**Hand-over note: 3 m stacking cable, 100G**

The customer makes stackable network switches and needs a cable that joins two of them at 4 x 25 Gb/s: 3 m long (±50 mm), with a QSFP28 plug at each end. They take 50,000 cables a year. Their target is 20 dollars each, delivered.

**The port (fixed)**
- Plug section 18.35 x 8.5 mm, ±0.1, reaching 52.4 mm into the cage.
- Cage stop 4.2 mm behind the plug's tip, in a recess at least 10.6 wide and 1.2 deep. Two side flaps lock 29.6 mm behind the stop and press inward with up to 7 N each.
- Contact edge 16.4 wide and 1.0 thick, 2.5 mm ahead of the stop face, 2.25 above the underside; 38 contacts at 0.8 mm.
- For 20 mm outside the cage, at most 1.6 mm below and 3.4 mm above the plug.

**Use**
- Swapped by hand from the aisle, without tools, with the switch running. Ports are full side by side, so nothing nearer than 45 mm to the faceplate can be gripped. The cabinet door closes 90 mm from it.
- Forces: 60 N to plug in, a 125 N tug on the cable without letting go, at most 30 N to release.
- Cable at most 7.5 mm thick, for their cable combs; whole product at most 300 g.
- 200 matings, 0 to 70 °C.
- Contacts must arrive clean after shipping and storage.

**Electrical**
- 100GBASE-CR4 loss limits; the switches run error correction.
- At most 0.5 W an end, from 3.3 V. The switch reads type and length over the standard management bus, and selects one port at a time.
- Must not spoil the switches' radio-emission approval.

**Our side**
We cut, solder, mould, assemble and test cables ourselves. Outside we can call on machining, extrusion, stamping, circuit boards, casting, wire forming, turning, cold heading, plating, plastics and sheet-metal shops, and the usual catalogues.

---

### What the port leaves free

The port fixes the plug's section, its stop, its latch points and its contact edge. I am free inside the plug, in the 20 mm block behind the cage, and beyond it. Lengths below run from the plug's nose, heights from its underside. The cage's face is then at 52.4, the stop at 4.2 and the latch shoulders at 33.8.

Three loads matter: 60 N on the card when plugging in, 125 N from cable to latch, and 30 N at the release.

### Copper or light, and how thick

Optical ends would give a thin cable, but lasers, drivers and receivers for four lanes at both ends would exceed 0.5 W and take most of the 20 dollars. Plain copper pairs need power only for an identity memory and its bus switch: 3.3 V x 8 mA is under 0.03 W.

Eight shielded pairs are needed, four each way. With 30 AWG wire they pack into a 5.4 mm braid, and the jacket makes 6.8 mm. 28 AWG would lose less signal, but it scales the braid by 0.32/0.255 to 6.8 mm and the jacket to about 8.2, over the 7.5 limit, and adds weight. I take 30 AWG and let the switches' error correction help with the loss.

### Where to split the shell

The shell must be metal for shielding and for the latch. Milling 200,000 halves a year doesn't suit the price. Folded sheet is cheap, but it gives no solid shoulders or seats. Zinc die casting gives both in one shot, with side slides for the channels; copper and nickel plating follow.

I split the plug at 3.25, the card's top face, and put the cable's axis there too. Card and cable then drop into the open base shell, and the cover shuts over them. The cable needs the permitted 1.6 mm below the plug: its collar pocket is 8.3 high in a body 10.1 high, which leaves 0.7 of zinc below and 1.1 above.

Screws at all four corners would be the obvious closure. But the 16.4 card leaves under 1 mm a side at the nose, so no M2 screw fits. Two wedge tongues on the cover hook into the base there, and two M2 x 6 screws close the rear. They have 3.25 mm of thread in the zinc. Back to 56 mm the seam's sides are lapped by 1 mm, outside the card and inside the wall behind it, to close the straight path for radio noise.

### Letting go of the cage's flaps

A bail hinged on the body would have to reach at least 25 mm beyond it to be gripped, and swing through space that belongs to the cables. A straight pull sweeps nothing, so I use a slider.

It is one U of 0.4 mm stainless 301 strip, three-quarter hard, with an arm in a channel on each side. Near its front each arm dips 1 mm under the cage's flap. A 28° ramp follows. Pulled back 2 mm, it raises the flap 0.3 mm past the shoulder's locking edge, onto a bevel. The ramps' crests measure 18.15 across, inside the 18.35 shell, so they don't drag on the cage during plugging.

With friction of 0.3 to 0.4, two 7 N flaps need 14 x (tan(28° + friction angle) + friction), or 18 to 22 N. Two return springs add 5 N. That makes 23 to 27 N. The tab also pulls 6 mm above the arms, which bear over 37 mm of channel. This tilt adds 2 x 6/37 x friction, or 2 to 4 N: 26 to 31 N in all. A 35° ramp would reach 32 N at the higher friction even without it.

Each spring is 0.25 stainless wire, 1.8 outside, with 16 active coils. Its rate is 70,000 x 0.25⁴ / (8 x 1.55³ x 16) = 0.57 N/mm. Compressed from 10.5 to 8 mm it gives 1.4 N, and 2.6 N at full stroke. Fingers lanced from the arms push the springs and stop the slider at the front. Lugs in slots of the cover stop it at the rear and then draw the plug out.

### A grip beyond the neighbours

The grip is an orange TPU tab moulded round the slider's bridge. Its finger pad begins 51.6 mm from the faceplate and it ends at 70 mm. Over the body its top is at 11.9, exactly the permitted 3.4 above the plug. Its two rails are 2.4 x 3.2, so 30 N gives about 2 MPa.

### Keeping a tug off the solder joints

Crimping a ring directly on the braid would squash the pairs and disturb their impedance. Instead a brass ferrule slides over the braid, which is folded back over it and wrapped in copper foil. Ribs in the shells bite 0.1 mm into this wrap above and below the seam and ground it; the ferrule keeps the squeeze off the pairs.

The ferrule's 8.2 flange bears on a zinc wall with a 7.2 bore. That is 12.1 mm² of ring, or 10 MPa if it took all 125 N. Behind it a TPU collar, moulded on the jacket, sits in its own pocket and lines the cable's exit.

### Card and lanes

The card is low-loss FR4 laminate with hard-gold fingers and a 0.3 bevel. Ground fingers make first, then power, then signals, for plugging into a running switch; fingers and tracks aren't in the model yet. Staggered notches let it fit only one way up. Two pegs of the base take the plugging force: 60 N over 3.2 mm² of peg is 19 MPa in shear. Crush cones in the cover press the card up against the base, which takes up casting tolerance.

Both plugs are wired alike. The cable's ends are mirror images, so the receive pairs change face between card and braid, and each transmit pair meets its own receive pair.

Two chips sit in the middle of the card's upper face, between the lanes: the identity memory and a bus switch. A plain bought memory can't fall silent when its port is deselected; at best it moves to a second address. So its clock and data lines pass through the switch, which closes only while the port's select line is low. Closed, its 10 ohms at 3 mA add 0.03 V to the memory's low of at most 0.4 V, and the bus takes anything up to 0.99 V as low. Pull-up resistors, which aren't drawn, hold the memory's side high while the switch is open. The board shop solders all of these on.

### Keeping the contacts clean

A blue TPE cap covers the plug's first 53 mm. Four inner ribs grip the shell with 0.25 mm of squeeze each, and two ears give the thumb something to push.

### Making and buying

At 100,000 plugs a year, tooling pays for itself on every shaped piece.

- **Shells:** drafted 2° inside, with channels open to the sides for the slides.
- **Slider:** progressive die, so one thickness throughout and 1.6 inside bends.
- **Ferrule:** cold headed and pierced, so no undercuts.
- **Tab and collar:** insert moulded, which saves fasteners.
- **Bought:** cable, screws, foil, potting resin, card components and twist ties.

### Building a plug

1. Mould the collar on the stripped cable, slide on the ferrule, fold the braid back and wind the foil.
2. Solder the pairs to the card and pot the joints.
3. Swing the slider, with its tab, into the base's channels; lay in the springs.
4. Press the card on its pegs, and lay ferrule and collar in their seats.
5. Hook the cover in at the nose, swing it shut and drive two screws.
6. Program the memory, test, cap, coil and tie.

### Check against the note

- **Length:** missed as drawn. About 3.0 m of cable outside the plugs and 2 x 72 mm of plug make 3.15 m. The cable must be cut to 2.96 m, as its wires end 21 mm behind each nose; to be measured tip to tip.
- **Port sizes:** met nominally, with the slider inside the section at both ends of its travel; the ±0.1 is to be gauged after plating.
- **Space outside the cage:** met only nominally, with nothing to spare above or below. The slider's 0.1 mm of vertical play already lifts the tab past 3.4, so tab and belly must shrink by their play and tolerances.
- **Grip and door:** met. The pad starts at 51.6 mm, beyond the 45, and the tab reaches 72 when pulled, short of the door at 90. The cable, bent at seven diameters, needs about 71.
- **Cable thickness:** met, 6.8 mm.
- **Mass:** about 250 g estimated; to be weighed.
- **Plugging in, 60 N, and tug, 125 N:** to be tested. With the flaps resting on the ramps, each shoulder offers 0.46 x 4.2 mm; flaps that cover only half of that give about 65 MPa.
- **Release under 30 N:** missed at the higher friction, with 26 to 31 N calculated. Return springs of half the force would bring the top to 28 N; then to be tested. Dry or rough flaps could still use up the margin.
- **200 matings, 0 to 70 °C, loss and emissions:** to be tested. Loss is the price of thin wire; the cable maker's data must first show it within the standard's 22.48 dB at 12.9 GHz.
- **Power:** met, under 0.1 W.
- **Reading type and length:** left to the memory on the card; to be tested. **Port selection:** met by the bus switch once its tracks are drawn, at a little cost in money and room. While the port isn't selected, neither clock nor data reaches the memory, so it can't answer at any address; to be tested along with the reading.
- **No tools:** met. **Swapping with the switch running:** to be tested.
- **Clean contacts:** the cap keeps dust off, but nothing seals against water. A sealed bag has to be added for shipping and storage.
- **20 dollars:** not costed; open until the shops have quoted. Passive copper, cast shells, insert moulding and only two screws a plug serve it.

Two more points are open: some zinc skins are thin, 0.7 under the collar and 0.65 beside the slider's grooves, and the caster must confirm that they fill. The hooks have 0.05 of play as cast, and rely on plating and the crush cones to sit tight; if plated samples rattle, the wedges must be cut closer.

design.py (build123d, millimetres) builds the pieces and their assembly, and ends with product, the parts list, where each made piece names the folder of its shop programs. Its other words: bodies: what moves as one, the first standing still; joins: how the copies of a body hold; joints: a tree, each at 0 in the pose drawn; holds_by: the pair that keeps a setting, or hand, or load; stops: copies that meet at the end of a range; springs: their two ends; cables: drawn only; order: each copy with the way it comes from, and how far; show: about six seconds of the product at work; stands: false if it is held, hung or bolted down; mounted: what a wall, door or bench holds; comes_out: pulls right out; part_of: the larger machine; yearly: how many are made in a year; spec: the ratings, loads, sizes and flows of such a product; tools: tool points with their payload; tolerances: datums, sizes and fits that matter, by piece.

FILE: design.py
"""100G QSFP28 passive stacking cable, 3 m, coiled and capped.

A plug's pieces share one frame: x runs from the nose to the cable, y across, z up from the underside.
"""
from functools import cache
from math import copysign, pi, radians, sin, tan

from build123d import *


# Shells: QSFP module, SFF-8661
WIDTH, HEIGHT, LENGTH = 18.35, 8.5, 72.4
SIDE, MID = WIDTH / 2, HEIGHT / 2
BELLY, RAMP_X, EDGE_R = 1.6, (53, 59), 0.3
STOP_X, STOP_WIDTH, STOP_DEPTH = 4.2, 10.8, 1.5  # recess for the cage's stop tab
LATCH_X = STOP_X + 29.6  # shoulders for the cage's flaps
SHOULDER_BEVEL = (1.5, 0.4)  # long and deep: a lifted flap rides up it
HOOD_Z, NOSE_X, CHEEK_Y, LEAD_IN = 6, 7.3, 8.3, 0.5  # open below the hood for the host's connector
HOOK_X, HOOK_Z, HOOK_DEPTH, HOOK_GAP = 12, 1.7, 1.3, 0.2  # nose hooks
HOOK_ANGLE, HOOK_PLAY = 8, 0.05  # they are wedges; the plating takes up their play, and the crush cones keep them seated
LAP, LAP_PLAY, LAP_X = 1, 0.1, 28  # beside the card the cover's walls lap the seam from outside
LIP_END, LIP_INSET = 56, 0.9  # behind the card a lip laps it from inside
DOWEL, DOWEL_D, DOWEL_LENGTH, DOWEL_PLAY = (57.6, 6.6), 1.5, 1.2, 0.15  # sets the cover on the base
ROOM = [(26.8, 7.2), (28, 6.6), (42.8, 6.6), (46.5, 4.7), (57, 4.7), (58.5, 3.9)]  # x and half width inside
WALL, FRONT_WALL, CORNER_R, ROOT_R, SEAT_PLAY = 0.9, 1.2, 1, 0.4, 0.05
CORE_DRAFT, END_DRAFT = 2, 0.15  # degrees inside, mm on the ends
RELIEF_Y, RELIEF_DEPTH = 7, 0.5  # the front walls clear the card's tracks
LABEL_X, LABEL_SIZE, LABEL_DEPTH = 32, (30, 13), 0.15  # label recess

# Screws: ISO 4762 M2 x 6, set with thread lock
SCREW_X, SCREW_PITCH, SCREW_SEAT, COUNTERBORE_D, CLEARANCE_D = 61.5, 12.8, 0.5, 4.2, 2.4
SCREW_D, SCREW_LENGTH, HEAD_D, HEAD_HEIGHT, KEY, KEY_DEPTH = 2, 6, 3.8, 2, 1.5, 1.1
SCREWS = [(SCREW_X, s * SCREW_PITCH / 2) for s in (1, -1)]

# Paddle card: QSFP28 card edge, SFF-8662
CARD_WIDTH, CARD_THICK, CARD_Z, CARD_BEVEL = 16.4, 1, 2.25, 0.3
CARD_X, CARD_END, CARD_PLAY = STOP_X - 2.5, 26, 0.2
SEAM = CARD_Z + CARD_THICK
NOTCHES = [(16, -1), (18.5, 1)]  # x and side: staggered, so the card fits one way up
NOTCH_LENGTH, NOTCH_DEPTH, NOTCH_R = 2, 1, 0.5
PIP_X, PIP_Y, PIP_R, CRUSH = (13, 21), 7.8, (0.35, 0.1), 0.1  # crush cones clamp the card against the base
FINGER_PITCH, FIRST_FINGER, SOLDER_X, FIRST_PAD = 0.8, 7.4, (21, 23.2), 5.8
MEMORY_X, MEMORY_SIZE = 11.5, (3, 2, 0.55)  # chips between the lanes, drawn as blocks over their leads
SWITCH_X, SWITCH_SIZE = 16.5, (3.1, 2, 0.9)  # cuts the memory off while the port isn't selected

# Wiring, the same in both plugs. A lane's two pairs share a row of the cable, transmit at -y and receive at +y. The far end is
# the mirror image, so each TX meets its own RX, plus to plus; on their way to that row the receive pairs change face.
# For each pair: its first pin, the column in which it rises or sinks, and its row
PAIRS = {"TX1": (36, -2.5, 0.5), "TX2": (2, -2.5, -0.5), "TX3": (33, -1.5, 1.5), "TX4": (5, -1.5, -1.5),
         "RX1": (17, 1.5, 0.5), "RX2": (21, 2.5, -0.5), "RX3": (14, -0.5, 1.5), "RX4": (24, 0.5, -1.5)}

STRIP = 0.4
BEND_R = 4 * STRIP
STROKE, SLIDE_PLAY, GUIDE_PLAY = 2, 0.15, 0.1
ARM_Y, ARM_Z = SIDE - 0.05, (1.3, 7.2)  # outer face; lower and upper edge
CHANNEL_Y = ARM_Y - STRIP - SLIDE_PLAY
LUG_X, LUG_Z = (64.9, 67.8), 0
BRIDGE_X, BRIDGE_Z, EAR_Z, EAR_GAP = (66, 69.4), 11.2, 8.7, 0.5
TAIL_END, TAIL_Y = 72, 6  # the bridge's tail
KEY_HOLE_X, KEY_HOLE_D, KEY_HOLE_PITCH = 69, 1.5, 4.5  # holes that key the tail into the tab
ARM_X, JOG_X, JOG, JOG_ANGLE = 35.4, 42.4, 1, 30  # the arm dips under the cage's flap
KEEPER_X, KEEPER_HEIGHT = 38.4, 0.55  # from ARM_X to here both edges run behind lips of the shells
LIFT_X, LIFT, LIFT_ANGLE = 34.1, 0.95, 28  # ramp that lifts the flap past the shoulder; its crest stays inside the shell
CREST_X, TIP_X, TIP_ANGLE, TIP_WIDTH, TIP_GAP = 30.8, 29.4, 35, 1.7, 0.4  # the tip turns in and props the crest
POCKET_Y = ARM_Y - JOG - STRIP - GUIDE_PLAY  # its floor backs the ramp
GROOVE_X = (ARM_X - TIP_GAP, KEEPER_X + STROKE + TIP_GAP)  # for the keepers
GROOVE_Z = (ARM_Z[0] - KEEPER_HEIGHT - GUIDE_PLAY, ARM_Z[1] + KEEPER_HEIGHT + GUIDE_PLAY)
PUSHER_X, PUSHER_Y, PUSHER_WIDTH = 47.4, 5.7, 1.6  # finger on the spring
WINDOW_X, LANCE_GAP = (44, 49.4), 0.7

# Return springs: 1.4 N each at rest, 2.6 N pulled
SPRING_D, SPRING_WIRE, SPRING_COILS, SPRING_FREE, SPRING_FITTED, SPRING_Y = 1.8, 0.25, 16, 10.5, 8, 6.5

# Pull tab
TAB_WAVE = [(64.4, 10.3), (74, 10.3), (86, 11.5), (102, 11.3), (122.5, 19.5)]  # middle line: x, z
TAB_THICK, TAB_BEND_R, TAB_EDGE_R, RAIL, LIP = 3.2, 25, 0.6, 2.4, 3
BAR_WIDTH, BAR_END = 15.6, TAIL_END + 1
PAD_X, PAD_THICK, PAD_RIM = 104, 2.2, 1.2

# Dust cap
CAP_MOUTH, CAP_STEP, CAP_TIP, CAP_TIP_THICK = 53, -5.2, -13, 5
CAP_WALL, CAP_DRAFT, CAP_R, CAP_STEP_R = 1.1, 0.5, 1.4, (1.4, 1.8)
CAP_EAR_THICK, CAP_EAR_WIDTH, CAP_EAR_SPAN = 1.6, 12, 17
CAP_GATE, CAP_GATE_STUB = (3.5, 0.8), 0.15  # the gate's stub on the tip
RIB_Y, RIB_WIDTH, RIB_X, RIB_GRIP, RIB_STOP = 6.8, 1.2, (26, 30), 0.25, 1.2

# Cable
FERRULE_X, FERRULE_D, FERRULE_BORE, FERRULE_R = (58.3, 63.9), 6.5, 5.6, 0.2
FLANGE_D, FLANGE_THICK, FLANGE_GROOVE = 8.2, 0.5, 1  # the ferrule's flange, and its groove in the shells
CABLE_D, BRAID_D, JACKET_X = 6.8, 5.4, (FERRULE_X[1], LENGTH - 0.5)
PAIR_WIDTH, PAIR_THICK, CONDUCTOR_D, FAN_X = 1.7, 1, 0.255, (26.5, 34, 41, 51)  # 30 AWG twinax
WRAP_THICK = 0.3  # braid folded back over the ferrule, under copper foil
WRAP_D = FERRULE_D + 2 * WRAP_THICK
BITE_X, BITE_WIDTH, BITE = (59.5, 61.7), 0.8, 0.1  # ribs that pinch the braid on the ferrule
SEAM_RELIEF = (3, 1.6)  # y and height where the cradle begins to open toward the seam
COLLAR_X, COLLAR_WIDTH, COLLAR_HEIGHT, SLEEVE_D = (65, 70.8), 12, 8.2, 8
POTTING_X, POTTING_WIDTH, POTTING_HEIGHT, POTTING_R = (20.4, 24.8), 12.6, 0.8, 0.6  # a dispensed bead, lower than the pairs

# Coil: a bundle of five strands, four across the front
COIL_CENTRE = (0, 12)
COIL = {176: (102, 0), 144: (105.5, 0), 112: (106, 0), 80: (103, 0), 48: (98, 0), 16: (97.5, 0), 0: (99.5, 0),  # angle: radius,
        -14: (101.5, 0), -32: (101.5, 1.5), -56: (102.5, 0.5), -84: (100.5, 0), -112: (96, 1.5),  # and how far the lower
        -140: (96.5, 3), -164: (98.5, 3.5)}  # strands are tucked in
CROSSING, TIE_ANGLES, TIE_D, STRAND_PITCH = (144, 16), (176, -14), 1.2, 7
LOW = TIE_D + CABLE_D / 2
HIGH = LOW + STRAND_PITCH * sin(radians(60))
BUNDLE = [(k * STRAND_PITCH, z) for k, z in ((1, HIGH), (0.5, LOW), (-0.5, LOW), (-1, HIGH), (0, HIGH))]  # outward, z
LEADS = [(-105, -25, 11.5), (100, -48, 13)]  # where the cable passes the tips of the tabs

PLUGS = [Pos(inlet) * Rot(Z=heading) * Rot(Y=pitch) * Rot(X=roll) * Pos(-LENGTH, 0, -SEAM)
         for inlet, heading, pitch, roll in (((-83.1, -68.4, 12.6), 124.5, -1.5, 94), ((81.2, -85, 15.1), 57, 1, -110))]


def cut_box(x, y, z):
    """Takes the box between the limits x, y and z out of the part being built."""
    with Locations((min(x), min(y), min(z))):
        Box(*(abs(b - a) for a, b in (x, y, z)), align=Align.MIN, mode=Mode.SUBTRACT)


def both_sides(points):
    """An outline that is symmetric about the x axis, from one half."""
    return [(x, -y) for x, y in points] + points[::-1]


def cable_plane(x):
    """The plane across the cable at x, about its axis."""
    return Plane.YZ.offset(x).shift_origin((x, 0, SEAM))


def finger(pin):
    """The card's face (1 on top, -1 underneath) and the y of that pin's finger."""
    face = 1 if pin > 19 else -1
    return face, face * (FIRST_FINGER - FINGER_PITCH * ((pin - 1) % 19))


def solder_y(pin):
    """The y of that pin's solder pad: the pads stand further in than the fingers, clear of the shells' ledges."""
    place = (pin - 1) % 19
    return copysign(FIRST_PAD - FINGER_PITCH * min(place, 18 - place), finger(pin)[1])


def hook_z(x):
    """The height of the wedge on the base's hooks."""
    return HOOK_Z + (HOOK_X - x) * tan(radians(HOOK_ANGLE))


def hook_notch():
    """x and z round what the base's sides give up to the cover's hooks and outer lap."""
    root, end = HOOK_X - HOOK_DEPTH, LAP_X + HOOK_GAP
    return [(HOOK_X, -BELLY), (end, -BELLY), (end, SEAM + LAP), (root, SEAM + LAP), (root, hook_z(root)), (HOOK_X, HOOK_Z)]


@cache
def shell_blank():
    """The outside of both shells as one, with the slider's channels and the seats of the cable."""
    pocket_end, (bevel_x, bevel_y) = JOG_X + STROKE + STRIP, SHOULDER_BEVEL
    (cradle_x, cradle_y), (relief_y, relief_z) = ROOM[-1], SEAM_RELIEF
    with BuildPart() as blank:
        with BuildSketch(Plane.XZ) as side:
            Polygon((0, 0), (RAMP_X[0], 0), (RAMP_X[1], -BELLY), (LENGTH, -BELLY), (LENGTH, HEIGHT), (0, HEIGHT), align=None)
            fillet(side.vertices().filter_by_position(Axis.X, *RAMP_X), CORNER_R)
        extrude(amount=SIDE, both=True)
        fillet(blank.edges().filter_by(lambda e: abs(e.center().Y) > CHEEK_Y and 0 < e.center().X < LENGTH - 1), EDGE_R)
        with BuildSketch(Plane.XZ):  # the hood with its lead-in, and draft on both ends
            Polygon((0, 0), (NOSE_X + END_DRAFT + LEAD_IN, 0), (NOSE_X + END_DRAFT, LEAD_IN), (NOSE_X, HOOD_Z), (0, HOOD_Z), align=None)
            Polygon((0, HEIGHT - LEAD_IN), (2 * LEAD_IN, HEIGHT), (0, HEIGHT), align=None)
            Polygon((LENGTH, EDGE_R - BELLY), (LENGTH, HEIGHT - STOP_DEPTH), (LENGTH - END_DRAFT, SEAM), align=None)
        extrude(amount=WIDTH, both=True, mode=Mode.SUBTRACT)
        with BuildSketch(Plane.XY.offset(ARM_Z[0] - SLIDE_PLAY)):  # channels and latch pockets
            Polygon((LATCH_X, POCKET_Y), (pocket_end - JOG / tan(radians(JOG_ANGLE)), POCKET_Y), (pocket_end, CHANNEL_Y),
                    (LENGTH, CHANNEL_Y), (LENGTH, SIDE), (LATCH_X - bevel_x, SIDE), (LATCH_X, SIDE - bevel_y), align=None)
            mirror(about=Plane.XZ)
        extrude(amount=ARM_Z[1] - ARM_Z[0] + 2 * SLIDE_PLAY, mode=Mode.SUBTRACT)
        for s in (1, -1):  # grooves for the arms' keepers
            cut_box(GROOVE_X, (s * POCKET_Y, s * (POCKET_Y + STRIP + 2 * GUIDE_PLAY)), GROOVE_Z)
        with BuildSketch(cable_plane(cradle_x - 1)):  # the cradle clears the ground wrap
            Circle(WRAP_D / 2 + SEAT_PLAY)
        extrude(amount=COLLAR_X[0] - cradle_x + 2, mode=Mode.SUBTRACT)
        with BuildSketch(*map(cable_plane, BITE_X)):  # its ribs
            Circle(WRAP_D / 2 + 2 * SEAT_PLAY)
            Circle(WRAP_D / 2 - BITE, mode=Mode.SUBTRACT)
        extrude(amount=BITE_WIDTH / 2, both=True)
        with BuildSketch(cable_plane(cradle_x - 1)):  # a lead-in keeps the foil out of the seam
            Polygon((cradle_y, 0), (relief_y, relief_z), (-relief_y, relief_z), (-cradle_y, 0), align=None)
            mirror(about=Plane.XZ)
        extrude(amount=FERRULE_X[1] - cradle_x + 1, mode=Mode.SUBTRACT)
        with BuildSketch(cable_plane(FERRULE_X[1] + SEAT_PLAY)):  # groove for the ferrule's flange
            Circle(FLANGE_D / 2 + SEAT_PLAY)
        extrude(amount=-FLANGE_GROOVE, mode=Mode.SUBTRACT)
        with BuildSketch(cable_plane(LENGTH)):  # cable inlet
            Circle(SLEEVE_D / 2 + SEAT_PLAY)
        extrude(amount=sum(COLLAR_X) / 2 - LENGTH, mode=Mode.SUBTRACT)
    return blank.part


def room_outline(inset=0):
    """The room for card and pairs, seen from above; with inset, it is narrower behind the card."""
    with BuildSketch() as room:
        Polygon(*both_sides([(NOSE_X + FRONT_WALL, ROOM[0][1]), ROOM[0], *((x, y - inset) for x, y in ROOM[1:-1]), ROOM[-1]]), align=None)
        fillet(room.vertices(), CORNER_R)
    return room.sketch


def shell_rooms(mouth, floor, inset=0):
    """What the die's core takes out of a shell: the room from one height to the other, and the collar's pocket."""
    inward = copysign(1, floor - mouth)
    with BuildPart() as rooms:
        with BuildSketch(Plane((0, 0, mouth), x_dir=(1, 0, 0), z_dir=(0, 0, inward))):
            add(room_outline(inset))
        extrude(amount=abs(floor - mouth), taper=CORE_DRAFT)
        with BuildSketch(Plane((sum(COLLAR_X) / 2, 0, SEAM), x_dir=(1, 0, 0), z_dir=(0, 0, inward))):
            RectangleRounded(COLLAR_X[1] - COLLAR_X[0] + 2 * SEAT_PLAY, COLLAR_WIDTH + 2 * SEAT_PLAY, CORNER_R)
        extrude(amount=COLLAR_HEIGHT / 2 + SEAT_PLAY, taper=CORE_DRAFT)
        fillet(rooms.edges().filter_by(Plane.XY).filter_by(lambda e: inward * (e.center().Z - SEAM) > 1), ROOT_R)
    return rooms.part


def make_base_shell(tapped=True):
    cheek, slot_z = CHEEK_Y + LAP_PLAY, (SEAM, 2 * MID - SEAM)
    spring_y = [SPRING_Y + s * (SPRING_D / 2 + GUIDE_PLAY) for s in (-1, 1)]
    with BuildPart() as shell:
        add(shell_blank())
        cut_box((HOOK_X, LENGTH), (-SIDE, SIDE), (-BELLY, SEAM))
        with BuildSketch(Plane.YZ):  # between the cheeks
            Polygon((-cheek - SEAT_PLAY, 0), (cheek + SEAT_PLAY, 0), (cheek, SEAM), (-cheek, SEAM), align=None)
        extrude(amount=HOOK_X, mode=Mode.SUBTRACT)
        add(shell_rooms(SEAM, HEIGHT - WALL), mode=Mode.SUBTRACT)
        cut_box((0, HOOK_X), (-RELIEF_Y, RELIEF_Y), (SEAM, SEAM + RELIEF_DEPTH))
        cut_box((0, STOP_X), (-STOP_WIDTH / 2, STOP_WIDTH / 2), (HEIGHT - STOP_DEPTH, HEIGHT))
        with BuildSketch():  # lead-in at the nose's corners
            Polygon((0, SIDE - LEAD_IN), (2 * LEAD_IN, SIDE), (0, SIDE), align=None)
            mirror(about=Plane.XZ)
        extrude(amount=HEIGHT, mode=Mode.SUBTRACT)
        with BuildSketch(Plane.XY.offset(SEAM)):  # pegs, against the front flanks of the card's notches
            with Locations([(x - CARD_PLAY / 2, s * CARD_WIDTH / 2) for x, s in NOTCHES]):
                RectangleRounded(NOTCH_LENGTH - CARD_PLAY, 2 * (NOTCH_DEPTH - SEAT_PLAY), NOTCH_R)
        extrude(amount=SEAT_PLAY - CARD_THICK)
        with Locations([(x + NOTCH_LENGTH / 2 + CRUSH - PIP_R[0], s * PIP_Y, SEAM) for x, s in NOTCHES]):  # and crush ribs behind them
            Cone(*PIP_R[::-1], CARD_THICK - CARD_PLAY, align=(Align.CENTER, Align.CENTER, Align.MAX))
        for s in (1, -1):
            with BuildSketch(Plane.XZ.offset(-s * (CHEEK_Y - LAP_PLAY))):
                Polygon(*hook_notch(), align=None)
            extrude(amount=SIDE, dir=(0, s, 0), mode=Mode.SUBTRACT)
            cut_box((TIP_X - TIP_GAP, LATCH_X), (s * POCKET_Y, s * SIDE), slot_z)  # notch for the arm's tip
            cut_box((PUSHER_X, PUSHER_X + SPRING_FITTED), [s * y for y in spring_y], slot_z)  # spring pocket
            cut_box((PUSHER_X - STRIP, WINDOW_X[1] + STROKE), (s * spring_y[0], s * SIDE), slot_z)  # the finger's slot; its front stops the slider
            cut_box((BRIDGE_X[0] - EAR_GAP, LENGTH), (s * CHANNEL_Y, s * SIDE), (SEAM, HEIGHT))  # room for the slider's ear
        with BuildSketch(Plane.XY.offset(SEAM)), Locations(DOWEL):
            Circle(DOWEL_D / 2)
        extrude(amount=-DOWEL_LENGTH, taper=2 * CORE_DRAFT)
        if tapped:
            with Locations(Plane.XY.offset(HEIGHT)), Locations(SCREWS):
                Hole(SCREW_D / 2)
    return shell.part


def make_cover_shell():
    front, seat_z = HOOK_X + HOOK_GAP, CARD_Z - CARD_PLAY
    tip = front - HOOK_DEPTH
    with BuildPart() as shell:
        add(shell_blank())
        split(bisect_by=Plane.XY.offset(SEAM), keep=Keep.BOTTOM)
        for s in (1, -1):
            cut_box((0, front), (s * CHEEK_Y, s * SIDE), (0, SEAM))  # the nose lies between the base's cheeks, and backs them
            with BuildSketch(Plane.XZ.offset(-s * CHEEK_Y)):  # outer lap, which ends in the hook's tongue
                Polygon((tip, hook_z(tip) + HOOK_PLAY), (front, hook_z(front) + HOOK_PLAY), (LAP_X, SEAM), (LAP_X, SEAM + LAP),
                        (front, SEAM + LAP), (tip, SEAM + LAP - 2 * HOOK_GAP), align=None)
            extrude(amount=SIDE - CHEEK_Y, dir=(0, s, 0))
            cut_box((LUG_X[0] - SLIDE_PLAY, LUG_X[1] + STROKE), (s * CHANNEL_Y, s * SIDE), (LUG_Z - SLIDE_PLAY, SEAM))  # stop slot
        with BuildSketch(Plane.XY.offset(SEAM)):  # inner lip
            add(room_outline())
            offset(amount=-LAP_PLAY)
            with Locations((LAP_X + HOOK_GAP, 0)):
                Rectangle(LIP_END - LAP_X - HOOK_GAP, WIDTH, align=(Align.MIN, Align.CENTER), mode=Mode.INTERSECT)
        extrude(amount=LAP, taper=CORE_DRAFT)
        add(shell_rooms(SEAM + LAP, WALL, LIP_INSET), mode=Mode.SUBTRACT)
        cut_box((0, CARD_END + 2 * HOOK_GAP), (-CHEEK_Y, CHEEK_Y), (seat_z, SEAM))  # the card's seat
        cut_box((0, tip), (-CHEEK_Y, CHEEK_Y), (CARD_Z - RELIEF_DEPTH, SEAM))
        with Locations([(x, s * PIP_Y, seat_z) for x in PIP_X for s in (1, -1)]):
            Cone(*PIP_R, CARD_PLAY + CRUSH, align=(Align.CENTER, Align.CENTER, Align.MIN))
        with BuildSketch(Plane.XY.offset(SEAM)), Locations(DOWEL):
            Circle((DOWEL_D + DOWEL_PLAY) / 2)
        extrude(amount=-DOWEL_LENGTH - 2 * DOWEL_PLAY, taper=CORE_DRAFT, mode=Mode.SUBTRACT)
        with BuildSketch(), Locations((LABEL_X, 0)):
            RectangleRounded(*LABEL_SIZE, CORNER_R)
        extrude(amount=LABEL_DEPTH, mode=Mode.SUBTRACT)
        with Locations(Plane.XY.offset(-BELLY)), Locations(SCREWS), Locations(Rot(X=180)):
            CounterBoreHole(CLEARANCE_D / 2, COUNTERBORE_D / 2, BELLY + SCREW_SEAT)
    return shell.part


def make_shell_screw():
    with BuildPart() as screw:
        Cylinder(HEAD_D / 2, HEAD_HEIGHT, align=(Align.CENTER, Align.CENTER, Align.MIN))
        Cylinder(SCREW_D / 2, SCREW_LENGTH, align=(Align.CENTER, Align.CENTER, Align.MAX))
        rims = screw.edges().sort_by(Axis.Z)
        chamfer([rims[0], rims[-1]], SCREW_D / 10)
        with BuildSketch(Plane.XY.offset(HEAD_HEIGHT)):
            RegularPolygon(KEY / 2, 6, major_radius=False)
        extrude(amount=-KEY_DEPTH, mode=Mode.SUBTRACT)
    return screw.part

def arm_line():
    """Corners of the middle of a slider's arm, seen from above, from the rear to the tip."""
    y = ARM_Y - STRIP / 2
    dip, crest = y - JOG, y - JOG + LIFT
    return [(LENGTH, y), (JOG_X, y), (JOG_X - JOG / tan(radians(JOG_ANGLE)), dip),
            (LIFT_X, dip), (LIFT_X - LIFT / tan(radians(LIFT_ANGLE)), crest),
            (CREST_X, crest), (TIP_X, crest - (CREST_X - TIP_X) * tan(radians(TIP_ANGLE)))]

def arm_outline():
    """x, z and corner radius round an arm, from the front of its ear to the back of it."""
    (low, high), r = ARM_Z, STRIP / 2
    tip_low, tip_high = MID - TIP_WIDTH / 2, MID + TIP_WIDTH / 2
    keeper_low, keeper_high = low - KEEPER_HEIGHT, high + KEEPER_HEIGHT
    return [(BRIDGE_X[0], high, STRIP), (KEEPER_X, high, r), (KEEPER_X, keeper_high, r), (ARM_X, keeper_high, r),
            (ARM_X, tip_high, STRIP), (TIP_X, tip_high, r), (TIP_X, tip_low, r), (ARM_X, tip_low, STRIP),
            (ARM_X, keeper_low, r), (KEEPER_X, keeper_low, r), (KEEPER_X, low, r), (LUG_X[0], low, r),
            (LUG_X[0], LUG_Z, STRIP), (LUG_X[1], LUG_Z, STRIP), (LUG_X[1], low, r), (LENGTH, low, r),
            (LENGTH, high, r), (BRIDGE_X[1], EAR_Z, STRIP)]


@cache
def make_release_slider():
    y, radius, bend_z = ARM_Y - STRIP / 2, BEND_R + STRIP / 2, BRIDGE_Z - STRIP - BEND_R
    with BuildPart() as slider:
        with BuildSketch():  # one arm, with its jog and ramp
            with BuildLine():
                FilletPolyline(arm_line(), radius=radius)
            trace(line_width=STRIP)
        extrude(amount=bend_z)
        with BuildSketch(Plane.XZ) as side:
            Polygon((BRIDGE_X[0], bend_z), *(p[:2] for p in arm_outline()), (BRIDGE_X[1], bend_z), align=None)
            for x, z, r in arm_outline():
                fillet(side.vertices().sort_by_distance((x, z, 0))[0], r)
            with Locations((sum(WINDOW_X) / 2, MID)):
                RectangleRounded(WINDOW_X[1] - WINDOW_X[0], PUSHER_WIDTH + 2 * LANCE_GAP, STRIP / 2, mode=Mode.SUBTRACT)
        extrude(amount=-WIDTH, mode=Mode.INTERSECT)
        with BuildSketch(Plane.XY.offset(MID)):  # the finger that pushes the spring
            with BuildLine():
                FilletPolyline((WINDOW_X[1], y), (PUSHER_X - STRIP / 2, y), (PUSHER_X - STRIP / 2, PUSHER_Y), radius=radius)
            trace(line_width=STRIP)
        extrude(amount=PUSHER_WIDTH / 2, both=True)
        with BuildSketch(Plane.YZ.offset(BRIDGE_X[0])):  # half of the bridge
            with BuildLine():
                FilletPolyline((0, BRIDGE_Z - STRIP / 2), (y, BRIDGE_Z - STRIP / 2), (y, bend_z - STRIP), radius=radius)
            trace(line_width=STRIP)
        extrude(amount=BRIDGE_X[1] - BRIDGE_X[0])
        mirror(about=Plane.XZ)
        with BuildSketch(Plane.XY.offset(BRIDGE_Z)) as tail:
            Polygon(*both_sides([*((x, y - radius) for x in BRIDGE_X), (BRIDGE_X[1], TAIL_Y), (TAIL_END, TAIL_Y)]), align=None)
            fillet(tail.vertices().filter_by_position(Axis.Y, -TAIL_Y, TAIL_Y), CORNER_R)
        extrude(amount=-STRIP)
        with Locations((KEY_HOLE_X, 0, BRIDGE_Z)), GridLocations(0, KEY_HOLE_PITCH, 1, 2):
            Hole(KEY_HOLE_D / 2)
    return slider.part


def tab_wave():
    """The tab's middle line, run on past its tip."""
    return [*TAB_WAVE[:-1], 2 * Vector(TAB_WAVE[-1]) - Vector(TAB_WAVE[-2])]


def make_pull_tab():
    front, (end, end_z) = TAB_WAVE[0][0], TAB_WAVE[-1]
    lip_z, inside = end_z - TAB_THICK / 2 - LIP, 2 * (ARM_Y - RAIL)
    pad = (PAD_X + PAD_RIM, end - RAIL - 2 * END_DRAFT)
    with BuildLine() as wave:
        FilletPolyline(tab_wave(), radius=TAB_BEND_R)
    with BuildPart() as recess:  # both faces of the finger pad
        with BuildSketch(), Locations((sum(pad) / 2, 0)):
            RectangleRounded(pad[1] - pad[0], inside, CORNER_R)
        extrude(amount=2 * end_z)
        with BuildSketch(Plane.XZ):
            trace(wave.line, PAD_THICK)
        extrude(amount=SIDE, both=True, mode=Mode.SUBTRACT)
    with BuildPart() as tab:
        with BuildSketch(Plane.XZ) as side:  # the wave, ending in a lip for the finger
            trace(wave.line, TAB_THICK)
            split(bisect_by=Plane.YZ.offset(end), keep=Keep.BOTTOM)
            Polygon((end - RAIL - END_DRAFT, end_z - 1), (end - RAIL, lip_z), (end - END_DRAFT, lip_z), (end, end_z - 1), align=None)
            fillet(side.vertices().group_by(Axis.Y)[-1], 2 * CORNER_R)
            fillet(side.vertices().filter_by(lambda v: abs(v.Y - lip_z) < 0.01), CORNER_R)
        extrude(amount=ARM_Y, both=True)
        fillet(tab.edges().filter_by(lambda e: abs(e.center().Y) > ARM_Y - 0.01 and e.center().X > front + 0.1), TAB_EDGE_R)
        with BuildSketch():
            with Locations(((BAR_END + PAD_X) / 2, 0)):  # the loop
                RectangleRounded(PAD_X - BAR_END, inside, 2 * CORNER_R)
            with Locations([(BRIDGE_X[1], s * (BAR_WIDTH + SIDE) / 2) for s in (1, -1)]):  # clear of the slider's ears
                Rectangle(SIDE, SIDE, align=(Align.MAX, Align.CENTER))
        extrude(amount=2 * end_z, mode=Mode.SUBTRACT)
        add([recess.part, make_release_slider()], mode=Mode.SUBTRACT)
    return tab.part


def make_return_spring():
    with BuildPart() as spring:
        with BuildSketch():
            Circle(SPRING_D / 2)
            Circle(SPRING_D / 2 - SPRING_WIRE, mode=Mode.SUBTRACT)
        extrude(amount=SPRING_FITTED)
    return spring.part


def card_outline():
    with BuildSketch() as outline:
        with Locations(((CARD_X + CARD_END) / 2, 0)):
            Rectangle(CARD_END - CARD_X, CARD_WIDTH)
        with Locations([(x, s * CARD_WIDTH / 2) for x, s in NOTCHES]):
            RectangleRounded(NOTCH_LENGTH, 2 * NOTCH_DEPTH, NOTCH_R, mode=Mode.SUBTRACT)
    return outline.sketch


def make_paddle_card():
    with BuildPart() as card:
        extrude(card_outline(), CARD_THICK)
        chamfer(card.edges().filter_by(Axis.Y).group_by(Axis.X)[0], CARD_BEVEL)
    return card.part


def make_identity_memory():
    with BuildPart() as memory:
        Box(*MEMORY_SIZE, align=(Align.CENTER, Align.CENTER, Align.MIN))
    return memory.part


def make_bus_switch():
    with BuildPart() as switch:
        Box(*SWITCH_SIZE, align=(Align.CENTER, Align.CENTER, Align.MIN))
    return switch.part


def make_cable_jacket():
    """The end of the cable's jacket inside a plug."""
    with BuildPart() as jacket:
        with BuildSketch(cable_plane(JACKET_X[0])):
            Circle(CABLE_D / 2)
            Circle(BRAID_D / 2, mode=Mode.SUBTRACT)
        extrude(amount=JACKET_X[1] - JACKET_X[0])
    return jacket.part


@cache
def make_cable_pairs():
    """The cable's core inside a plug: from their pads the pairs move into columns, then to their rows, then together."""
    stripped, braid_x, strands = SOLDER_X[1] + 0.6, FERRULE_X[0] - WRAP_THICK, []
    row_pitch, column_pitch = PAIR_THICK + 0.1, PAIR_WIDTH + 0.1
    with BuildPart() as pairs:
        with BuildSketch(cable_plane(braid_x)):  # pairs, foil and braid as one rod
            Circle(BRAID_D / 2)
        extrude(amount=JACKET_X[1] - braid_x)
        for pin, column, row in PAIRS.values():
            face, y = finger(pin)[0], (solder_y(pin) + solder_y(pin + 1)) / 2
            s, surface = copysign(1, y), SEAM if face > 0 else CARD_Z
            z, aside, level = surface + face * row_pitch / 2, column * column_pitch, SEAM + row * row_pitch
            packed = (s * column_pitch / 2, level)
            for x, middle in zip((stripped, *FAN_X, braid_x), ((y, z), (y, z), (aside, z), (aside, level), packed, packed)):
                with BuildSketch(Plane.YZ.offset(x)), Locations(middle):
                    SlotOverall(PAIR_WIDTH, PAIR_THICK)
            strands.append(loft(ruled=True, mode=Mode.PRIVATE))
            for across, pad in ((0.2, 0.5), (-0.2, -0.5), (-0.4, -1.5)):  # two conductors and the drain
                on_pad = (y + s * pad * FINGER_PITCH, surface + face * (CONDUCTOR_D / 2 + 0.03))
                in_pair = (y + s * across * PAIR_WIDTH, z)
                for x, middle in ((SOLDER_X[0] + 0.3, on_pad), (SOLDER_X[1] - 0.5, on_pad), (stripped, in_pair)):
                    with BuildSketch(Plane.YZ.offset(x)), Locations(middle):
                        Circle(CONDUCTOR_D / 2)
                strands.append(loft(ruled=True, mode=Mode.PRIVATE))
        add(strands)
    return pairs.part


def make_joint_potting():
    """A bead over the bare wires on one face of the card."""
    with BuildPart() as potting:
        with BuildSketch(Plane.XY.offset(SEAM)), Locations((sum(POTTING_X) / 2, 0)):
            RectangleRounded(POTTING_X[1] - POTTING_X[0], POTTING_WIDTH, CORNER_R)
        extrude(amount=POTTING_HEIGHT)
        fillet(potting.edges().group_by(Axis.Z)[-1], POTTING_R)
        add(make_cable_pairs(), mode=Mode.SUBTRACT)
    return potting.part


def make_braid_ferrule():
    """Slid over the braid up to the jacket. It keeps the shells' squeeze off the pairs, and its flange takes a tug on the cable."""
    with BuildPart() as ferrule:
        for diameter, x in ((FERRULE_D, FERRULE_X[0]), (FLANGE_D, FERRULE_X[1] - FLANGE_THICK)):
            with BuildSketch(cable_plane(x)):
                Circle(diameter / 2)
                Circle(FERRULE_BORE / 2, mode=Mode.SUBTRACT)
            extrude(amount=FERRULE_X[1] - x)
        fillet(ferrule.edges().filter_by(GeomType.CIRCLE).filter_by(lambda e: e.radius < FLANGE_D / 2 - 0.1), FERRULE_R)
    return ferrule.part


def make_ground_wrap():
    """Foil on the braid, where this is folded back over the ferrule; drawn with the dents of the shells' ribs."""
    front = FERRULE_X[0] - WRAP_THICK
    with BuildPart() as wrap:
        with BuildSketch(cable_plane(front)):
            Circle(WRAP_D / 2)
            Circle(BRAID_D / 2, mode=Mode.SUBTRACT)
        extrude(amount=WRAP_THICK)
        with BuildSketch(cable_plane(FERRULE_X[0])):
            Circle(WRAP_D / 2)
            Circle(FERRULE_D / 2, mode=Mode.SUBTRACT)
        extrude(amount=FERRULE_X[1] - FLANGE_GROOVE - FERRULE_X[0])
        add(shell_blank(), mode=Mode.SUBTRACT)
    return wrap.part


def make_strain_collar():
    with BuildPart() as collar:
        with BuildSketch(Plane.XY.offset(SEAM)), Locations((sum(COLLAR_X) / 2, 0)):
            RectangleRounded(COLLAR_X[1] - COLLAR_X[0], COLLAR_WIDTH, CORNER_R)
        extrude(amount=COLLAR_HEIGHT / 2, taper=CORE_DRAFT)
        fillet(collar.edges().group_by(Axis.Z)[-1], ROOT_R)
        mirror(about=Plane.XY.offset(SEAM))
        with BuildSketch(cable_plane(JACKET_X[1])):  # a sleeve keeps the cable off the inlet's edge
            Circle(SLEEVE_D / 2)
        extrude(amount=sum(COLLAR_X) / 2 - JACKET_X[1])
        with BuildSketch(cable_plane(0)):
            Circle(CABLE_D / 2)
        extrude(amount=LENGTH, mode=Mode.SUBTRACT)
    return collar.part


def cap_body(inset):
    """The cap's outside, or with inset its inside: a drafted sleeve that steps down to a flat tip."""
    def grown(half, x):
        return half + CAP_WALL - inset + tan(radians(CAP_DRAFT)) * (x - CAP_STEP)

    tip, step, neck = CAP_TIP + inset, CAP_STEP + inset, CAP_TIP_THICK / 2 - inset
    root = step - CAP_STEP_R[0]
    with BuildPart() as body:
        with BuildSketch(Plane.XZ) as side:
            Polygon(*both_sides([(tip, neck - END_DRAFT), (root, neck), (step, grown(MID, step)), (CAP_MOUTH, grown(MID, CAP_MOUTH))]), align=None)
            for x, r in ((root, CAP_STEP_R[0] + inset), (step, CAP_STEP_R[1] - inset)):
                fillet(side.vertices().filter_by(lambda v: abs(v.X - x) < 0.01), r)
        extrude(amount=WIDTH, both=True)
        with BuildSketch():
            Polygon(*both_sides([(tip, grown(SIDE, tip)), (CAP_MOUTH, grown(SIDE, CAP_MOUTH))]), align=None)
        extrude(amount=HEIGHT, both=True, mode=Mode.INTERSECT)
        shut_edges = body.edges().filter_by_position(Axis.X, tip - 1, CAP_MOUTH - 1)
        fillet(shut_edges.filter_by(lambda e: abs(e.center().Y) > 1 or e.center().X < tip + 0.01), CAP_R - inset)
    return body.part


def make_dust_cap():
    with BuildPart() as ribs:  # they grip the shell, and their step stops its nose
        with BuildSketch(Plane.XZ.offset(RIB_Y)):
            Polygon((CAP_STEP, MID - RIB_STOP), (0, MID - RIB_STOP), (0, MID - RIB_GRIP), (RIB_X[0], MID - RIB_GRIP),
                    (RIB_X[1], MID + CAP_WALL), (CAP_STEP, MID + CAP_WALL), align=None)
            mirror(about=Plane.XZ)
        extrude(amount=RIB_WIDTH / 2, both=True)
        mirror(about=Plane.XZ)
    with BuildPart() as room:
        add(cap_body(CAP_WALL))
        add(ribs.part, mode=Mode.SUBTRACT)
    with BuildPart() as cap:
        with BuildSketch(Plane.YZ.offset(CAP_MOUTH)):  # ears to push it off by
            RectangleRounded(CAP_EAR_WIDTH, CAP_EAR_SPAN, CAP_R)
        extrude(amount=-CAP_EAR_THICK)
        fillet(cap.edges().group_by(Axis.X)[0], ROOT_R)
        add(cap_body(0))
        add(room.part, mode=Mode.SUBTRACT)
        with BuildSketch(Plane.YZ.offset(CAP_TIP)):
            SlotOverall(*CAP_GATE)
        extrude(amount=-CAP_GATE_STUB)
    return cap.part


def at(place, *point):
    return (place * Pos(point)).position


def way(place, *direction):
    return at(place, *direction) - place.position


def station(angle):
    """The bundle's section at that angle of the coil: x outward, z up."""
    return Pos(COIL_CENTRE) * Rot(Z=angle) * Pos(X=COIL[angle][0])


def strand(turn, angle):
    """Where the cable lies in that turn. Across the back each strand moves on one place, and the bundle swells to let it pass."""
    t = min(max((CROSSING[0] - angle) / (CROSSING[0] - CROSSING[1]), 0), 1)
    (r0, z0), (r1, z1) = BUNDLE[turn], BUNDLE[(turn + 1) % len(BUNDLE)]
    halfway = (max(r0, r1, key=abs) if z0 != z1 else (r0 + r1) / 2, min(z0, z1))
    (ra, za), (rb, zb), u = ((r0, z0), halfway, 2 * t) if t < 0.5 else (halfway, (r1, z1), 2 * t - 1)
    swell, tuck = 1 + 0.12 * sin(pi * u), COIL[angle][1]
    r, rise = (ra + (rb - ra) * u) * swell, (za + (zb - za) * u - LOW) * swell
    return at(station(angle), r, 0, LOW + rise + tuck / 4) if rise else at(station(angle), r - tuck, 0, LOW)


def cable_run():
    """From the left plug, clockwise round the coil, to the right plug."""
    left, right = (at(plug, JACKET_X[1], 0, SEAM) for plug in PLUGS)
    coil = [strand(turn, a) for turn in range(len(BUNDLE)) for a in COIL if turn < len(BUNDLE) - 1 or a >= TIE_ANGLES[1]]
    points = [left, Vector(LEADS[0]), *coil, Vector(LEADS[1]), right]
    tangents = [((b - a) / (b - a).length ** 2 + (c - b) / (c - b).length ** 2).normalized() for a, b, c in zip(points, points[1:], points[2:])]
    return [["frame", p, d] for p, d in zip(points, [way(PLUGS[0], 1, 0, 0), *tangents, way(PLUGS[1], -1, 0, 0)])]


def tie_run(angle):
    """A twist tie, once round the bundle: strand and side of each touch. Its ends meet underneath"""
    wraps = [(2, 270), (2, 210), (3, 210), (3, 150), (3, 90), (0, 90), (0, 30), (0, -30), (1, -30), (1, -90), (2, -90)]
    places = [station(angle) * Pos(BUNDLE[k][0], 0, BUNDLE[k][1]) * Rot(Y=-side) for k, side in wraps]
    return [["frame", at(place, (CABLE_D + TIE_D) / 2, 0, 0), way(place, 0, 0, -1)] for place in places]


if __name__ == "__main__":
    base_shell, cover_shell, shell_screw = make_base_shell(), make_cover_shell(), make_shell_screw()
    release_slider, pull_tab, return_spring = make_release_slider(), make_pull_tab(), make_return_spring()
    paddle_card, cable_jacket, cable_pairs = make_paddle_card(), make_cable_jacket(), make_cable_pairs()
    joint_potting, ground_wrap, strain_collar = make_joint_potting(), make_ground_wrap(), make_strain_collar()
    braid_ferrule, dust_cap = make_braid_ferrule(), make_dust_cap()
    identity_memory, bus_switch = make_identity_memory(), make_bus_switch()
    assembly = Compound(children=[
        *[plug * base_shell for plug in PLUGS],  # Base shell
        *[plug * cover_shell for plug in PLUGS],  # Cover shell
        *[plug * Location((x, y, SCREW_SEAT), (180, 0, 0)) * shell_screw for plug in PLUGS for x, y in SCREWS],  # Shell screw
        *[plug * release_slider for plug in PLUGS],  # Release slider
        *[plug * pull_tab for plug in PLUGS],  # Pull tab
        *[plug * Location((PUSHER_X, s * SPRING_Y, MID), (0, 90, 0)) * return_spring for plug in PLUGS for s in (1, -1)],  # Return spring
        *[plug * Location((0, 0, CARD_Z)) * paddle_card for plug in PLUGS],  # Paddle card
        *[plug * Location((MEMORY_X, 0, SEAM)) * identity_memory for plug in PLUGS],  # Identity memory
        *[plug * Location((SWITCH_X, 0, SEAM)) * bus_switch for plug in PLUGS],  # Bus switch
        *[plug * cable_jacket for plug in PLUGS],  # Cable jacket
        *[plug * cable_pairs for plug in PLUGS],  # Cable pairs
        *[plug * face * joint_potting for plug in PLUGS for face in (Location(), Location((0, 0, CARD_Z + SEAM), (180, 0, 0)))],  # Joint potting
        *[plug * braid_ferrule for plug in PLUGS],  # Braid ferrule
        *[plug * ground_wrap for plug in PLUGS],  # Ground wrap
        *[plug * strain_collar for plug in PLUGS],  # Strain collar
        *[plug * Location((0, 0, MID)) * dust_cap for plug in PLUGS],  # Dust cap
    ])


def plug_order(n, plug):
    """The steps that build plug n on its end of the cable. Slider and cover both swing into place."""
    below, ahead, across = way(plug, 0, 0, -1), way(plug, -1, 0, 0), way(plug, 0, 1, 0)
    return [
        {"group": f"release {n}", "steps": [{"put": [f"Release slider-{n}"]}, {"put": [f"Pull tab-{n}"], "from": -ahead, "travel": 12}]},
        {"group": f"card {n}", "steps": [
            {"put": [f"Paddle card-{n}"]},
            {"put": [f"Identity memory-{n}", f"Bus switch-{n}"], "from": -below, "travel": 5}]},
        {"group": f"cable end {n}", "steps": [
            {"put": [f"Cable jacket-{n}", f"Cable pairs-{n}"]},
            {"put": [f"Strain collar-{n}"], "from": -ahead, "travel": 10},
            {"put": [f"Braid ferrule-{n}"], "along": f"Cable pairs-{n}"},
            {"put": [f"Ground wrap-{n}"], "in_place": "wound"},
            {"put": [f"@card {n}"], "from": ahead, "travel": 10},
            {"put": [f"Joint potting-{2 * n - 1}", f"Joint potting-{2 * n}"], "in_place": "poured"}]},
        {"group": f"plug {n}", "steps": [
            {"put": [f"Base shell-{n}"]},
            {"put": [f"@release {n}"], "turn": {"at": at(plug, (TAB_WAVE[0][0] + BRIDGE_X[0]) / 2, 0, HEIGHT), "axis": across, "angle": -12},
             "from": -ahead, "travel": 45},
            {"put": [f"Return spring-{2 * n - 1}", f"Return spring-{2 * n}"], "from": below, "travel": 10},
            {"put": [f"@cable end {n}"], "from": below, "travel": 15},
            {"put": [f"Cover shell-{n}"], "turn": {"at": at(plug, HOOK_X, 0, HOOK_Z), "axis": across, "angle": 5},
             "path": [-ahead * (HOOK_DEPTH + HOOK_GAP), below * 15]},
            {"put": [f"Shell screw-{2 * n - 1}", f"Shell screw-{2 * n}"], "from": below, "travel": 12},
            {"put": [f"Dust cap-{n}"], "from": ahead, "travel": 60}]},
        {"put": [f"@plug {n}"], "from": [0, 0, 1], "travel": 30}]


ENDS = list(enumerate(PLUGS, 1))
TWINAX = "twinax cable, 8 shielded pairs, 30 AWG, 100 ohm, 6.8 mm, 3 m"
CAP_OFF = CAP_MOUTH + 3
product = {
    "name": "100G QSFP28 passive stacking cable, 3 m",
    "yearly": 50000,

    "pieces": {
        "Base shell": {"folder": "base_shell", "material": "zinc", "finish": "nickel",
                       "threads": [{"male": False, "d": SCREW_D, "pitch": 0.4, "from": [x, y, SEAM], "to": [x, y, HEIGHT]} for x, y in SCREWS]},
        "Cover shell": {"folder": "cover_shell", "material": "zinc", "finish": "nickel"},
        "Shell screw": {"bought": "ISO4762 M2x6", "finish": "nickel"},
        "Release slider": {"folder": "release_slider", "material": "stainless spring steel 301", "finish": "stainless steel"},
        "Pull tab": {"folder": "pull_tab", "material": "TPU", "finish": "#ff8f3c plastic"},
        "Return spring": {"folder": "return_spring", "material": "stainless steel 304", "finish": "stainless steel"},
        "Paddle card": {"folder": "paddle_card", "material": "FR4", "finish": "green plastic"},
        "Identity memory": {"bought": "I2C EEPROM, 2 kbit, 3.3 V, UDFN-8 2 x 3 mm", "material": "resin", "finish": "black plastic"},
        "Bus switch": {"bought": "dual FET bus switch, 3.3 V, active-low enables, VSSOP-8", "material": "resin", "finish": "black plastic"},
        "Cable jacket": {"bought": TWINAX, "material": "PVC", "finish": "black plastic"},
        "Cable pairs": {"bought": TWINAX, "material": "copper", "finish": "aluminium", "grams": 2},
        "Joint potting": {"bought": "UV-curing potting resin", "material": "resin", "finish": "#d9b45a plastic"},
        "Braid ferrule": {"folder": "braid_ferrule", "material": "brass C260", "finish": "nickel"},
        "Ground wrap": {"bought": "copper foil tape", "material": "copper", "finish": "copper"},
        "Strain collar": {"folder": "strain_collar", "material": "TPU", "finish": "black rubber"},
        "Dust cap": {"folder": "dust_cap", "material": "TPE", "finish": "#2b9df0 plastic"},
    },
    "bodies": {"frame": [],
               **{f"slider {n}": [f"Release slider-{n}", f"Pull tab-{n}"] for n, _ in ENDS},
               **{f"cap {n}": [f"Dust cap-{n}"] for n, _ in ENDS}},
    # Card, wrap and ferrule are shut in, and pinched between the shells by the hooks and screws
    "joins": [join for n, _ in ENDS for join in (
        [f"Pull tab-{n}", f"Release slider-{n}", "overmould"], [f"Strain collar-{n}", f"Cable jacket-{n}", "overmould"],
        *([f"{chip}-{n}", f"Paddle card-{n}", "solder"] for chip in ("Identity memory", "Bus switch")),
        [f"Cable pairs-{n}", f"Paddle card-{n}", "solder"], *([f"Joint potting-{k}", f"Paddle card-{n}", "glue"] for k in (2 * n - 1, 2 * n)))],
    "joints": [joint for n, plug in ENDS for joint in (
        {"name": f"release {n}", "type": "slide", "on": "frame", "moves": f"slider {n}", "at": at(plug, LUG_X[0], 0, MID),
         "axis": way(plug, 1, 0, 0), "range": [0, STROKE]},
        {"name": f"uncap {n}", "type": "slide", "on": "frame", "moves": f"cap {n}", "at": at(plug, RIB_X[0], 0, MID),
         "axis": way(plug, -1, 0, 0), "range": [0, CAP_OFF], "comes_out": True, "holds_by": [f"Dust cap-{n}", f"Base shell-{n}"]})],
    "stops": [{"joint": f"release {n}", "at": end, "between": [f"Release slider-{n}", f"{shell}-{n}"]}
              for n, _ in ENDS for end, shell in ((0, "Base shell"), (STROKE, "Cover shell"))],

    "springs": [{"copy": f"Return spring-{k}", "from": [f"slider {n}", at(plug, PUSHER_X, s * SPRING_Y, MID)],
                 "to": ["frame", at(plug, PUSHER_X + SPRING_FITTED, s * SPRING_Y, MID)]}
                for n, plug in ENDS for k, s in ((2 * n - 1, 1), (2 * n, -1))],
    "cables": [{"d": CABLE_D, "finish": "black plastic", "through": cable_run()},
               *({"d": TIE_D, "finish": "black plastic", "through": tie_run(angle)} for angle in TIE_ANGLES)],
    "order": [step for n, plug in ENDS for step in plug_order(n, plug)],
    "show": [{"move": {f"{joint} {n}": to for n, _ in ENDS}, "seconds": seconds} for joint, to, seconds in (
        ("uncap", CAP_OFF, 1.5), ("release", STROKE, 1), ("release", 0, 0.5), ("release", STROKE, 1), ("release", 0, 0.5), ("uncap", 0, 1.5))],
    "stands": False, "part_of": "network switch stack", "mounted": [f"Base shell-{n}" for n, _ in ENDS],
    "tolerances": {"Base shell": {"datums": [[RIB_X[0], 0, HEIGHT], [STOP_X, 0, HEIGHT - STOP_DEPTH / 2], [CARD_END, SIDE, HOOD_Z]],
                                  "features": [{"at": [LATCH_X, s * CHANNEL_Y, HOOD_Z], "place": 0.1} for s in (1, -1)]}},
    "spec": {"mates": [[f"Base shell-{n}", "QSFP module"] for n, _ in ENDS],
             "swap": {"pull": way(PLUGS[0], 1, 0, 0), "grip": "Pull tab-1", "release": "release 1", "tools": False},
             # The slider's work is to lift the cage's two flaps, which belong to the switch
             "work": [{"drive": f"release {n}", "by": "finger", "out": f"release {n}", "travel": STROKE, "newtons": 17} for n, _ in ENDS],
             "loads": [{"on": f"{name}-{n}", "newtons": force, "way": way(plug, 1, 0, 0), "at": at(plug, *point)} for n, plug in ENDS
                       for name, force, point in (("Paddle card", 60, (CARD_X, 0, CARD_Z + CARD_THICK / 2)),  # plugging in
                                                  ("Cable jacket", 125, (JACKET_X[1], 0, SEAM)),  # a tug against the latch
                                                  ("Pull tab", 30, (PAD_X + 10, 0, 16)))],  # unplugging
             "volts": 3.3, "watts": 0.1, "celsius": [0, 70]},
}
